We run data halls in which hot exhaust air comes back to the server inlets through empty rack units.
We need a tool-less blanking panel that closes two empty units (2U) at the front of a 19-inch rack.

1. Volume is 100,000 a year. Aim for 1.50 euros each, packed, with tooling apart.
2. It fits EIA-310 racks: front 482.6 mm wide, room 88.9 mm high. The rails are 1.5 to 3 mm thick and 450 to 452 mm apart, usually 450.85. Their 9.5 mm square holes stand in columns 465.1 ± 1.6 mm apart, three to a unit at 15.875 mm, the outermost rows 76.2 mm apart.
3. Cage nuts, M5 or larger, may be left in the holes. Their smallest bore is 4.1 mm. Behind the rail the cages are 13.2 mm square, with shoulders 0.5 mm thick between rail and nut.
4. One person fits and removes it from the front with the rack running, about 50 times in its life, and nothing may drop. Fitting takes 60 N at most, removal 50 N at most at each end.
5. It stays on against 50 Pa of air pressure and a steady 30 N pull shared by both ends.
6. Openings through the face are 1% of its area at most. Gaps above and below are 1 mm at most, whether the neighbour is another panel or equipment that stops 0.4 mm inside its own space.
7. Wherever it is gripped, a finger 16 mm thick must go in, and each grip must bear 100 N if the panel jams.
8. A 100 N hand push on the middle must not damage it.
9. It stays within 45 mm in front of the rails' faces and 20 mm behind them.
10. It weighs 200 g at most, and a stack of five is 200 mm high at most.
11. Air is at 20 to 45 °C. Colour is black.

# The design

**What the rack and the hand ask**

1. **Air is the small load, hands are the large one.** 50 Pa on 482.6 × 88.8 mm gives 0.0429 m² × 50 = 2.1 N. The 30 N pull therefore sizes the hold, and the 100 N cases size the grips and the face.

2. **The rack varies more than the panel can.** The opening changes by 2 mm, the rail's thickness by 1.5 mm and the hole columns by 3.2 mm. Height, sideways position and hold each need their own feature.

**One piece or several**

3. **The panel is one ABS moulding.** A 1 mm steel sheet of this size weighs 482.6 × 88.9 × 1 × 0.00785 = 337 g, well over 200 g. Thinner metal or a plain plastic plate would still need clips, which cost assembly and can drop. At 100,000 a year a steel mould pays, and the price aim favours a piece that needs no assembly. ABS is stiff enough for the face and springy enough for a latch. The wall is 2 mm and the mass about 182 g in a grade rated UL 94 V-0.

**A spring long enough to bend**

4. **The latches catch behind the rails' inner edges, not in the holes.** A catch in a hole fails when a cage nut fills it. Each end has two latches, one to a unit.

5. **Each leaf is rooted in the face, well in front of the rail.** The tooth must bend in by 2.3 mm at an opening of 450.85 and by 2.7 mm at 450. A leaf rooted level with the rail would be only 3.6 mm long to its crest, and would strain 3 × 1.4 × 2.7 / (2 × 3.6²) = 44%. The face is therefore two crowned sections that stand 15 mm before the rails, which makes the leaf about 17 mm long. An even leaf 1.4 mm thick would strain 3 × 1.4 × 2.7 / (2 × 17²) = 2.0% at its root. I thin it to 1.05 mm at the neck, which spreads the bend and lowers that; I estimate 1.4%. A shallow well in the back of the face adds 0.8 mm of length. It leaves 1.2 mm of wall at the root, and 0.9 mm where the face is sunk 0.3 mm behind the loop's notch.

6. **Two teeth to a leaf pass between the cages.** Neighbouring cages leave 15.875 − 13.2 = 2.7 mm. A tooth 1.8 mm wide, midway, has 0.44 mm each side, and the panel's 0.35 mm of height play fits within that.

7. **The teeth let go on a plain pull.** A square catch would need a release at each of four latches. I slope the shoulder at 65° from the direction of pull instead. Ahead of it a 35° ramp takes up rail thickness: 1.5 mm × tan 35° = 1.05 mm of bend from the thinnest rail to the thickest. The hold comes from the shoulder, so part of it remains if a leaf relaxes in warm air.

**Finding the holes, with or without nuts**

8. **Four posts carry the height.** The latches don't fix height, so hollow boxes enter the top and bottom rows. They are 8.8 mm high in the 9.5 mm holes, which gives 0.35 mm of play each way. They are only 5.5 mm wide, which gives 2 mm each way in an empty hole and 1.5 mm between a cage's legs, for columns that are off by 0.8 mm a side and for warmth. The leaves centre the panel.

9. **The boxes end before a nut.** On a 1.5 mm rail with a 0.5 mm cage shoulder a nut begins 2 mm behind the rail's face, and the boxes end at 1.9 mm. A pin in the nut's bore would jam at the column limits: even one that is thin and 3.6 mm high would have only √(2.05² − 1.8²) = 0.98 mm to the side, and 1.2 mm is needed. The boxes' last 0.3 mm slopes at 60°, which lifts a panel that is up to 0.87 mm low, or lowers a high one, into place. Between neighbours the vanes bring it within 0.45 mm.

**Closing the edges without jamming**

10. **Thin vanes run back between the rails along top and bottom.** A rigid edge 0.4 mm inside the space would leave 0.8 mm to a server, and 1.15 mm with the panel down on its posts. The vanes rise to 88.8 mm at a ridge. Their lips are 1 mm thick at the root, so they can give to a neighbour that sags. Beside each rail, where the vanes end, the rim itself rises to 88.7 mm for a length of 5 mm. Its front slopes at 30°, so that a neighbour slides past.

11. **The vanes also lead the panel in.** They are 448.5 mm long with cut corners, which take up 3.9 mm of side error in the narrowest opening. Their tips narrow to 87 mm high.

**Grips that also stack**

12. **Four rigid loops stand on the face, two at each end.** They reach 37 mm before the rails and leave 19.7 mm at their middle for a finger. Flush finger pockets would keep the front flatter, but would take the depth that the leaves need.

13. **The loops nest.** They enter the back of the next panel until its outermost cross ribs rest on them, at a pitch of 32.5 mm. Five panels stand 4 × 32.5 + 51 = 181 mm high; unnested they would need 255 mm. A notch 20 mm high in each loop lets the next panel's leaf through.

**What the mould asks of the shape**

- The cavity forms the front, with 3° of draft. The core forms ribs, posts and leaves, with 0.6° or more.
- A slide at each end forms the way through the loops, which widens toward the end.
- The catches face forward, hidden behind the face. A forked blade forms each pair from the front, through the loop's notch and two slots. The eight slots open about 70 mm².
- Cross ribs are 1 mm thick at their edge and about 1.2 mm at the root, 0.6 of the wall, to limit sink marks.
- The melt enters at a 2 mm thick pad in the middle of the bottom vane. Flow to each end is about 240 mm, or 120 wall thicknesses, and the scar is hidden.
- Bought parts: none. Only black V-0 ABS resin and packing are bought.

**From press to rack**

1. Dry the resin and mould.
2. Draw the blades, then the slides, and eject.
3. Trim the gate flush and cool the panel flat.
4. Inspect vanes and leaf roots, gauge the height of the raised rims, and snap samples onto gauge rails.
5. Nest in fives and bag.
6. At the rack: enter the vanes, push until the ends meet the rails. To remove, pull the loops at both ends.

**Check against the brief**

1. Price: not costed; resin, machine time and packing have to be quoted before release. One piece, one material, a 2 mm wall and no assembly serve it.
2. Rack fit: met at 20 °C for width (482.6 mm), height (88.8 in 88.9 mm), opening (vanes 448.5 in 450 mm), rail thickness (the ramp takes up 1.5 mm) and hole columns (2 mm of float for 0.8 mm).
3. Cage nuts: met with the nuts centred in their holes, at the column limits too. A hole is 0.8 mm off there, and warmth brings the need to 0.8 + 0.4 = 1.2 mm. The box has (9.5 − 2 × 0.5 − 5.5) / 2 = 1.5 mm between the cage's legs; at 7.2 mm wide it would have only 0.65 mm. The cage's wings before the rail have 13 mm of room in the rim, which at the limits clears wings up to 13 − 2 × 1.2 = 10.6 mm across. To be tested with wider wings there, and with nuts off centre.
4. Tools and loose parts: met, none. Fitting force: to be tested, estimate 27 N, up to 40 N with high friction. Removal: to be tested, estimate 28 N an end at an opening of 450.85 and 32 N at 450, more with high friction. Fifty uses: to be tested.
5. Hold: missed off centre, by estimate; centred, to be tested, estimate 44 N at an opening of 452. There the slim boxes let a hand push the panel 1.75 mm to one side, as far as the vanes allow, and the teeth at its other end then miss the rail until the leaves push it back. Even one that rests 0.58 mm to one side has only 1.73 − 0.58 = 1.15 mm of catch at its other end, so about 22 × 1.15 / 1.73 = 14.6 N, under its 15 N share. On 3 mm rails at 450 the leaves rest bent by 1.48 mm; fully relaxed they keep 1.25 mm of catch, or about 44 × 1.25 / 1.73 = 32 N in all, less as warmth softens them. The teeth must reach further behind the rail before release, and the pull has to be tested with the panel off centre too.
6. Face openings: met, 0.2%. Edge gaps: met along the vanes, 0.8 mm at worst. At an opening of 452 mm with 1.5 mm rails a centred panel can come 0.8 mm forward. One that stands 0.58 mm to one side, where the leaves there begin to push back, has 1.15 mm of slack at its other end and can come 1.5 + 0.1 / tan 65° = 1.55 mm forward there. The boxes therefore keep their full height to 1.6 mm behind the rail's face; slopes that began at 0.4 mm would let even the centred panel sink 1.0 mm, which opens 1.5 mm to equipment above. To be tested: a panel pushed further to one side, which friction may hold there. Met also in the last 2 mm or so beside each rail, where the vanes end. A rim 86.6 mm high, as elsewhere, would leave up to 1.9 mm open to equipment, and 2.3 mm to another panel, or 3.0 mm with the play of both. At 88.7 mm it leaves 0.1 + 0.4 + 0.35 = 0.85 mm to equipment and 2 × (0.1 + 0.35) = 0.9 mm to another panel, and beside the vane's end a slit at most 0.2 mm wide. Warmth takes 88.7 × (0.00008 − 0.000012) × 25 = 0.15 mm of the 0.2 mm between two such rims, so their moulded height has to be checked.
7. Finger room: met, 19.7 mm. Loop strength: to be tested. The notched crown is 22.6 × 2 mm over a 34 mm span, so 100 × 34 / 8 = 425 N·mm over 15 mm³ gives 28 MPa if its ends are held rigidly, but 56 MPa if they turn freely. ABS yields at about 40 MPa, so the whole loop has to be worked out with its notch, and the crown thickened if need be.
8. Push on the face: to be tested. I estimate a bow of about 9 mm that springs back.
9. Depth: met, 37 mm in front and 14 mm behind.
10. Mass: met, about 182 g in V-0 ABS of 1.2 g/cm³, to be checked with the chosen grade; 200 g allows 1.31 g/cm³. Stack: met, 181 mm.
11. Temperature: met at 45 °C in the narrowest columns. From 20 °C the panel grows 465 × 0.00008 × 25 = 0.93 mm and steel rails 0.14 mm, so the posts need 0.79 mm. Boxes 7.2 mm wide would have 0.7 mm spare and miss by about 0.1 mm. At 5.5 mm they have 2 × (1.5 − 0.8) = 1.4 mm even between a cage's legs, which leaves 0.6 mm for the spread of the moulding. Missed in height: the vanes grow by 0.15 mm to 88.95 mm, over the 88.9 mm room. They must come down to 88.7 mm, like the rims, which keeps the gaps to 0.9 mm. Colour: met.

**Trade-offs I accept**

- One leaf can't be tight in the widest rack and relaxed in the narrowest. At 452 mm with 1.5 mm rails, a centred panel has 0.8 mm of play in depth.
- The steep shoulder makes the removal force depend strongly on friction. This stays open: if an end needs over 50 N, the shoulder must slope less.
- A nut that lies flat on a 1.5 mm rail, without a cage shoulder between, can hold its corner 0.4 mm off.
- The posts' slopes are short. Where no neighbour guides the vanes, the hand has to find the holes within 0.87 mm, which has to be tested.

**Not yet settled**

The grade of resin holds up release. An ABS without a flame rating risks a fire among live servers, so it must be one rated UL 94 V-0 at the panel's wall thicknesses. Many such grades are rated only from about 1.5 mm up, so one has to be found for vanes and leaves of 1 mm and the 0.9 mm wall at the leaves' roots. It costs more, and the leaves have to be tested in it. The model that follows still counts with plain ABS, at 160 g.

design.py (build123d, millimetres) builds the pieces and their assembly, and ends with product, the parts list, where each made piece names the folder of its shop programs. Its other words: bodies: what moves as one, the first standing still; order: each copy with the way it comes from, and how far; show: about six seconds of the product at work; stands: false if it is held, hung or bolted down; mounted: what a wall, door or bench holds; part_of: the larger machine; limbs: a latch, tab or flap that bends as part of its piece; yearly: how many are made in a year; spec: the ratings, loads, sizes and flows of such a product; tools: tool points with their payload.

FILE: design.py
import math

from build123d import *


def tan(degrees):
    return math.tan(math.radians(degrees))


# Rack 19, 2U (EIA-310), with square holes: the rails' front faces lie at y = 0
WIDTH, UNIT, DEPTH = 482.6, 44.45, 51
HOLE_COLUMNS, HOLE_PITCH, HOLE = 465.1, 15.875, 9.5
RAIL_EDGE, NEAREST_EDGE = 450.85 / 2, 450 / 2
THIN_RAIL, THICK_RAIL = 1.5, 3
CAGE_T = 0.5  # a cage nut, M5 and up: its cage's shoulders lie between rail and nut
WING_SPAN, WING_H, WING_OUT = 13, 8.4, 1.2  # room for the cage's wings before the rail, left and right of the hole

# One ABS moulding
DRAFT = 3
WALL, INSIDE_R, CORE_DRAFT = 2, 1, 0.6

# Finger loops; OUT is a distance in front of the rails
LOOP_OUT, LOOP_H, LOOP_LEAN = 37, 40.5, 5
LOOP_ARCH_R, LOOP_CORNER_R, LOOP_EDGE_R = 50, 7, 0.6
LOOP_X0, LOOP_X1 = 200.5, 227
FOOT_X0, FOOT_X1, FOOT_OUT = 198, 237.5, 10.5
FLARE_OUT0, FLARE_OUT1 = 18, 28
NOTCH_X, NOTCH_H = 223, 20
POCKET = 0.3  # the dark strip in the face behind each notch is sunk so far, and open only in front of the teeth

# Sealing vanes: they enter by their bevelled tips and cut corners, and flare to fill the two units' room
BACK = DEPTH - LOOP_OUT
VANE_L, VANE_CORNER = 448.5, 3
VANE_T, VANE_ROOT, VANE_GAP, VANE_TIP_H, END_DRAFT, TIP_T = 1, 3, 0.05, 87, 1, 0.5
HEIGHT, RIDGE_Y = 2 * (UNIT - VANE_GAP), BACK - VANE_CORNER
GATE_W = 16  # a pad in the bottom vane, where the melt enters
RIM_H, RIM_W, RIM_OUT = 88.7, 5, 3  # beside the rails, where the vanes end, the rim rises to fill the room

# Two crowned sections
SHELL_H, SECTION_PITCH = 86.6, 42.5
CROWN, CROWN_R = 15, 55
CORNER_R, EDGE_R = 3.5, 1.5
MID, TOP = SECTION_PITCH / 2, SHELL_H / 2
ROOT_Y = WALL - CROWN
LIP_Z = TOP + (HEIGHT / 2 - TOP) * VANE_ROOT / RIDGE_Y  # a vane's outside, where its thin lip begins
FALL_X = FOOT_X0 - 1  # from here the face falls toward the end to free the mould's slide

# Raised field between sunken borders; the mould's fine grain is left off
STEP, BEVEL = 1.5, 30
FIELD_H, WAIST_H = 31, 16
WAIST_X, TAPER_X, FIELD_X, RUNOUT_R = 28.5, 66, 180.5, 23

# Ribs; in a stack the outermost rest on the loops of the next panel
STACK_PITCH = 32.5
RIB_T, RIB_PITCH, RIBS = 1, 70, 7

# Latches: each leaf has two teeth, which pass above and below a cage nut in its unit's middle hole and catch behind the rail's inner edge.
# A tooth's ramp takes up the rail's thickness; its shoulder holds until the loops are pulled
LEAF_X, LEAF_T, NECK_T, WEB_BACK = 224.5, 1.4, 1.05, 7
WELL, WELL_X, WELL_W = 0.8, 222.5, 11  # the face is thinner round a leaf's root, which lengthens the spring
HOOK, TOOTH_W, TOOTH_DRAFT, NECK_R = 2.3, 1.8, 2.5, 6
RAMP_ANGLE, SHOULDER_ANGLE, LEAD_ANGLE = 35, 65, 5  # from the way of the pull
WINDOW_DRAFT, WINDOW_GAP, SCREEN_T = 1, 0.2, 1.1
LEAF_Y, LEAF_Z, LEAF_H = ROOT_Y - WELL, UNIT / 2, HOLE_PITCH + TOOTH_W
KNEE_X, CREST_X = RAIL_EDGE + (THICK_RAIL - THIN_RAIL) * tan(RAMP_ANGLE), RAIL_EDGE + HOOK
CREST_Y = THICK_RAIL + (CREST_X - KNEE_X) / tan(SHOULDER_ANGLE)

# Posts: a hollow box fits a 9.5 square hole in height, and floats sideways, even between a cage's legs, for hole columns of +-1.6, shrinkage and warmth; the leaves centre it.
# It keeps its full height as far as POST_BASE, and its slopes end before a cage nut's face
POST_PLAY, POST_FLOAT, POST_T = 0.7, 4, 1
POST_BASE, POST_BACK, POST_LEAD = 1.6, THIN_RAIL + CAGE_T - 0.1, 60
POST_X, POST_Z = HOLE_COLUMNS / 2, UNIT / 2 + HOLE_PITCH


def notch_x(y):
    """The bottom of a notch, which lies in one drafted plane with the stems of the teeth behind it."""
    return NOTCH_X + (y + LOOP_OUT) * tan(TOOTH_DRAFT)


def leaf_x(y):
    """A leaf's outer face, between its teeth."""
    return LEAF_X - (y - LEAF_Y) * tan(CORE_DRAFT)


def leaf_back(y):
    """A leaf's inner face, from its neck on."""
    return leaf_x(NECK_Y) - NECK_T + (y - NECK_Y) * tan(CORE_DRAFT)


NECK_Y = THIN_RAIL - (RAIL_EDGE - notch_x(THIN_RAIL)) / (tan(RAMP_ANGLE) - tan(TOOTH_DRAFT))  # a tooth's ramp meets its stem


def barrel(sink):
    """What lies behind the upper section's face, lowered by sink."""
    radius, end = CROWN_R - sink, WIDTH / 2 + 1
    fallen = radius - (end - FALL_X) * tan(CORE_DRAFT)
    with BuildPart() as body:
        with BuildSketch():
            Polygon((-end, 0), (end, 0), (end, fallen), (FALL_X, radius), (-FALL_X, radius), (-end, fallen), align=None)
        revolve(axis=Axis.X)
    return Pos(0, CROWN_R - CROWN, MID) * body.part


def pillow(sink, inset, low, edge_r):
    """The upper section from z = low to its top edge: crowned, with rounded corners and edges."""
    with BuildPart() as body:
        with BuildSketch(Plane.XZ):
            with Locations((0, low)):
                RectangleRounded(WIDTH - 2 * inset, TOP - inset - low, CORNER_R - inset / 2, align=(Align.CENTER, Align.MIN))
        extrude(amount=CROWN + 1, taper=DRAFT)
        add(barrel(sink), mode=Mode.INTERSECT)
        sides = body.faces().filter_by(lambda f: f.bounding_box().max.Y > -1)
        fillet(sides.edges().filter_by(lambda e: e.bounding_box().max.Y < -1), edge_r)
    return body.part


def borders(inset):
    """The two bevelled cuts that leave the field standing; the inside follows them at a wall's distance."""
    shift = inset / math.cos(math.radians(BEVEL))
    waist, side = (h / 2 - shift - (CROWN_R - math.sqrt(CROWN_R**2 - h**2 / 4)) * tan(BEVEL) for h in (WAIST_H, FIELD_H))
    radius = RUNOUT_R + shift
    runout = (FIELD_X + radius, side + radius)
    with BuildPart() as cuts:
        with BuildSketch(Plane.XZ.offset(CROWN)):
            with BuildLine():
                Polyline((0, waist), (WAIST_X, waist), (TAPER_X, side), (FIELD_X, side))
                RadiusArc((FIELD_X, side), runout, -radius)
                Polyline(runout, (runout[0], HEIGHT), (0, HEIGHT))
                mirror(about=Plane.YZ)
            make_face()
        extrude(amount=-CROWN, taper=BEVEL)
        mirror(about=Plane.XY)
    return Pos(0, 0, MID) * cuts.part


def section(inset, low, edge_r):
    """The upper section as a solid: its outside or, with an inset, the room in it."""
    with BuildPart() as body:
        add(pillow(inset, inset, low, edge_r))
        add(borders(inset), mode=Mode.SUBTRACT)
        add(pillow(inset + STEP, inset, low, edge_r))
    return body.part


def arch(x, inset):
    """A loop's outline across the panel at x, inset from its outside."""
    foot = LOOP_H + 2 * (FOOT_OUT * tan(LOOP_LEAN) - inset)
    with BuildSketch(Plane.YZ.offset(x)) as outline:
        with Locations((0, MID)):
            Trapezoid(foot, LOOP_OUT + 1, 90 - LOOP_LEAN, rotation=90, align=(Align.CENTER, Align.MIN))
        with Locations((LOOP_ARCH_R - LOOP_OUT, MID)):
            Circle(LOOP_ARCH_R - inset, mode=Mode.INTERSECT)
        fillet(outline.vertices().filter_by(lambda v: v.X < -CROWN and abs(v.Y - MID) > 1), LOOP_CORNER_R - inset)
    return outline.sketch


def tunnel():
    """The finger's way through the upper right loop, which widens toward the panel's end."""
    with BuildPart() as way:
        loft([arch(x, WALL + (LOOP_X1 - x) * tan(CORE_DRAFT)) for x in (FALL_X, WIDTH / 2 + 1)], ruled=True)
    return way.part


def loop():
    """The upper right finger loop, with flared feet."""
    with BuildPart() as body:
        with BuildSketch():
            with BuildLine():
                crest = Line((LOOP_X0, -LOOP_OUT - 1), (LOOP_X1, -LOOP_OUT - 1))
                for end, lean, flare, foot in ((0, DRAFT, FLARE_OUT0, FOOT_X0), (1, -DRAFT, FLARE_OUT1, FOOT_X1)):
                    edge = PolarLine(crest @ end, LOOP_OUT + 1 - flare, 90 + lean)
                    TangentArc(edge @ 1, (foot, -FOOT_OUT), tangent=edge % 1)
                Polyline((FOOT_X0, -FOOT_OUT), (FOOT_X0, WALL - FOOT_OUT), (FOOT_X1, WALL - FOOT_OUT), (FOOT_X1, -FOOT_OUT))
            make_face()
        extrude(amount=TOP, dir=(0, 0, 1))
        extrude(arch(FOOT_X0, 0), amount=WIDTH / 2 - FOOT_X0, dir=(1, 0, 0), mode=Mode.INTERSECT)
        fillet(body.edges().filter_by(Axis.X, reverse=True).filter_by(lambda e: e.center().Y < -FOOT_OUT), LOOP_EDGE_R)
        add(tunnel(), mode=Mode.SUBTRACT)
    return body.part


def lane(z, height, y):
    """A band across the right half of the panel, centred on z: so high at y, and drafted toward the back."""
    start = 2 * DEPTH
    with BuildPart() as band:
        with BuildSketch(Plane.YZ):
            with Locations((-start, z)):
                Trapezoid(height + 2 * (start + y) * tan(CORE_DRAFT), start + BACK, 90 - CORE_DRAFT, rotation=-90, align=(Align.CENTER, Align.MIN))
        extrude(amount=WIDTH / 2)
    return band.part


def tooth_lanes():
    """The two bands between the holes of the upper unit."""
    return [lane(LEAF_Z + side * HOLE_PITCH / 2, TOOTH_W, CREST_Y) for side in (-1, 1)]


def window(out):
    """The loop's notch, the strip in the face behind it, and two slots in that, which run on to the teeth's ramps and shoulders; it begins at y = -out."""
    x, y = CREST_X + WINDOW_GAP, CREST_Y + WINDOW_GAP / tan(SHOULDER_ANGLE)
    with BuildPart() as way:
        with BuildSketch() as side:
            neck = (notch_x(NECK_Y), NECK_Y)
            Polygon((notch_x(-out), -out), (x + (out + y) * tan(WINDOW_DRAFT), -out), (x, y), (KNEE_X, THICK_RAIL), neck, align=None)
            fillet(side.vertices().sort_by_distance(neck)[0], NECK_R)
        extrude(amount=TOP)
        add(lane(MID, NOTCH_H, -LOOP_OUT) - barrel(POCKET) + tooth_lanes(), mode=Mode.INTERSECT)
    return way.part


def hollows():
    """The bevelled well in the back of the face in which the upper right leaf stands, and a rebate in the rim beside the post."""
    with BuildPart() as room:
        with BuildSketch(Plane.XZ.offset(CROWN)), Locations((WELL_X, LEAF_Z)):
            Rectangle(WELL_W, NOTCH_H)
        extrude(amount=-3 * WALL, taper=-BEVEL)
        add(barrel(WALL - WELL), mode=Mode.INTERSECT)
        with BuildSketch(Plane.XZ), Locations((POST_X, POST_Z)):
            Rectangle(WING_SPAN, WING_H)
        extrude(amount=WING_OUT, taper=DRAFT)
    return room.part


def leaf():
    """The upper right latch's spring, which thins toward its neck."""
    with BuildPart() as body:
        with BuildSketch():
            Polygon((LEAF_X - LEAF_T, LEAF_Y), (LEAF_X, LEAF_Y), (leaf_x(WEB_BACK), WEB_BACK), *[(leaf_back(y), y) for y in (WEB_BACK, NECK_Y)], align=None)
        extrude(amount=TOP)
        add(lane(LEAF_Z, LEAF_H, CREST_Y), mode=Mode.INTERSECT)
    return body.part


def teeth():
    """The leaf's two teeth, before the window shapes their catches; the tip of the curved lead-in lies inside the vanes' ends."""
    tip_x = leaf_back(RIDGE_Y)
    with BuildPart() as body:
        with BuildSketch():
            with BuildLine():
                outline = Polyline((tip_x + TIP_T, RIDGE_Y), (tip_x, RIDGE_Y), (leaf_back(NECK_Y), NECK_Y), (LEAF_X - TIP_T, ROOT_Y), (CREST_X, CREST_Y))
                TangentArc(outline @ 1, outline @ 0, tangent=(-tan(LEAD_ANGLE), 1))
            make_face()
        extrude(amount=TOP, dir=(0, 0, 1))
        add(Compound(tooth_lanes()), mode=Mode.INTERSECT)
    return body.part


def post():
    """The upper right post: a cored box for the square hole, whose end slopes to lead it in."""
    wide, high = HOLE - POST_FLOAT, HOLE - POST_PLAY
    with BuildPart() as body:
        with BuildSketch(Plane.XZ) as base:
            Rectangle(wide, high)
            Rectangle(wide - 2 * POST_T, high - 2 * POST_T, mode=Mode.SUBTRACT)
        extrude(amount=-POST_BACK, taper=CORE_DRAFT)
        extrude(base.sketch, amount=-ROOT_Y, taper=-CORE_DRAFT)
        with BuildPart(mode=Mode.INTERSECT):
            for y in (ROOT_Y, POST_BACK):
                width = high + 2 * (POST_BASE - y) * tan(POST_LEAD)
                with BuildSketch(Plane.XZ.offset(-y)):
                    Rectangle(width, width)
            loft(ruled=True)
    return Pos(POST_X, 0, POST_Z) * body.part


def fittings():
    """All that stands on the back of the upper right quarter."""
    with BuildPart() as body:
        add([leaf(), post()])
        with BuildSketch(Plane.XZ.offset(LOOP_OUT - STACK_PITCH)):  # cross ribs
            with GridLocations(RIB_PITCH, 0, RIBS, 1):
                Rectangle(RIB_T, HEIGHT)
        extrude(amount=CROWN, taper=-CORE_DRAFT)
        with BuildSketch(Plane.XZ.offset(WING_OUT)):  # a screen beside the slots, which stops short of a cage nut's wing
            with Locations((CREST_X + WINDOW_GAP, LEAF_Z)):
                Rectangle(SCREEN_T, NOTCH_H, align=(Align.MIN, Align.CENTER))
        extrude(amount=CROWN, taper=-CORE_DRAFT)
    return body.part


def between_rails():
    """The room that the vanes span behind the rails' faces; its cut corners lead the panel in."""
    x = VANE_L / 2 - RIDGE_Y * tan(END_DRAFT)
    with BuildPart() as body:
        with BuildSketch():
            Polygon((0, 0), (VANE_L / 2, 0), (x, RIDGE_Y), (x - VANE_CORNER, BACK), (0, BACK), align=None)
            mirror(about=Plane.YZ)
        extrude(amount=HEIGHT, both=True)
    return body.part


def vane():
    """The top vane: the long wall runs on between the rails, thins to a lip, and is bevelled behind its ridge."""
    with BuildPart() as body:
        with BuildSketch(Plane.YZ):
            Polygon((0, TOP), (0, TOP - WALL), (VANE_ROOT, LIP_Z - VANE_T), (BACK, VANE_TIP_H / 2 - TIP_T), (BACK, VANE_TIP_H / 2), (RIDGE_Y, HEIGHT / 2), align=None)
        extrude(amount=WIDTH / 2, both=True)
        add(between_rails(), mode=Mode.INTERSECT)
    return body.part


def rim():
    """The rim's rise beside the right rail, above and below; it slopes toward the front, so that a neighbour slides past."""
    with BuildPart() as body:
        with BuildSketch(Plane.XZ), Locations(((VANE_L + RIM_W) / 2, 0)):
            Rectangle(RIM_W, RIM_H)
        extrude(amount=RIM_OUT, taper=BEVEL)
    return body.part


def gate_pad():
    """The bottom vane keeps the wall's thickness in its middle, as far as its ridge."""
    with BuildPart() as body:
        for y, z, width in ((0, TOP, 2 * GATE_W), (RIDGE_Y, HEIGHT / 2, GATE_W)):
            with BuildSketch(Plane.XZ.offset(-y)), Locations((0, WALL / 2 - z)):
                Rectangle(width, WALL)
        loft()
    return body.part


def make_panel():
    """The upper right quarter, mirrored both ways. The wall left between the two rooms is the lengthwise rib."""
    inner = fittings()
    with BuildPart() as panel:
        add(section(0, SECTION_PITCH - TOP, EDGE_R))
        add(rim())
        add(loop())
        for side in (-1, 1):  # inside the loop's feet
            foot = ((LOOP_X0 + LOOP_X1) / 2, -FOOT_OUT - 1, MID + side * (LOOP_H / 2 - WALL))
            fillet(panel.edges().sort_by_distance(foot)[0], INSIDE_R)
        add(section(WALL, RIB_T / 2, INSIDE_R) + hollows() - inner, mode=Mode.SUBTRACT)
        add(inner.split(Plane.XZ, keep=Keep.BOTTOM))
        for x in (LEAF_X - LEAF_T, LEAF_X):  # the leaf's root
            fillet(panel.edges().sort_by_distance((x, LEAF_Y, MID))[0], INSIDE_R)
        add(teeth())
        add(window(LOOP_OUT + 1), mode=Mode.SUBTRACT)
        add(vane())
        for plane in (Plane.YZ, Plane.XY):
            split(bisect_by=plane)
            mirror(about=plane)
        add(gate_pad())
    return panel.part


if __name__ == "__main__":
    assembly = Compound(children=[
        Location((0, 0, HEIGHT / 2)) * make_panel(),  # Panel-1
    ])

LATCHES = {f"{row} {side} latch": (sx, sz) for row, sz in (("upper", 1), ("lower", -1)) for side, sx in (("left", -1), ("right", 1))}
VANES = {"upper vane": 1, "lower vane": -1}
LEAF_SWING = math.degrees(math.atan2(CREST_X - NEAREST_EDGE, CREST_Y - LEAF_Y))
VANE_SWING = math.degrees(math.atan2(POST_PLAY / 2, RIDGE_Y - VANE_ROOT))

product = {
    "name": "2U tool-less blanking panel",
    "yearly": 100000,
    "pieces": {"Panel": {"folder": "panel", "material": "ABS", "finish": "black plastic"}},
    "bodies": {"panel": ["Panel-1"]},
    "limbs": [*[{"name": name, "of": "Panel-1",
                 "box": [[sx * (NOTCH_X - WALL), LEAF_Y + WALL, sz * LEAF_Z - NOTCH_H / 2], [sx * (CREST_X + WINDOW_GAP / 4), BACK, sz * LEAF_Z + NOTCH_H / 2]],
                 "at": [sx * (LEAF_X - LEAF_T / 2), LEAF_Y, sz * LEAF_Z], "axis": [0, 0, sx], "range": [0, LEAF_SWING]}
                for name, (sx, sz) in LATCHES.items()],
              *[{"name": name, "of": "Panel-1", "box": [[-RAIL_EDGE, VANE_ROOT, sz * TOP - WALL], [RAIL_EDGE, BACK + 1, sz * TOP + WALL]],
                 "at": [0, VANE_ROOT, sz * (LIP_Z - VANE_T)], "axis": [-sz, 0, 0], "range": [0, VANE_SWING]}
                for name, sz in VANES.items()]],
    "order": [{"put": ["Panel-1"]}],
    "show": [{"move": dict.fromkeys(LATCHES, latch) | dict.fromkeys(VANES, lip), "seconds": seconds}
             for latch, lip, seconds in ((LEAF_SWING, 0, 2), (LEAF_SWING / 5, VANE_SWING / 2, 0.5), (LEAF_SWING, 0, 2), (0, 0, 1.5))],
    "stands": False,
    "mounted": ["Panel-1"],
    "part_of": "19-inch rack",
    "spec": {"size": [WIDTH, DEPTH, HEIGHT], "grams": 160,
             "mates": [["Panel-1", "rack 19 2U"]],  # posts and latches take the place of ear holes and screws
             "swap": {"pull": [0, -1, 0], "grip": "Panel-1", "tools": False},  # nothing is pressed: about 28 N on the loops of one end frees that end
             # A loop's strength with the panel jammed in the rack (the latches let go first, at about 56 N in all), and a hand's push on the face
             "loads": [{"on": "Panel-1", "newtons": 100, "way": [0, -1, 0], "at": [(LOOP_X0 + LOOP_X1) / 2, WALL - LOOP_OUT, HEIGHT / 2 + MID]},
                       {"on": "Panel-1", "newtons": 100, "way": [0, 1, 0], "at": [0, -CROWN, HEIGHT / 2 + MID]}]},
}
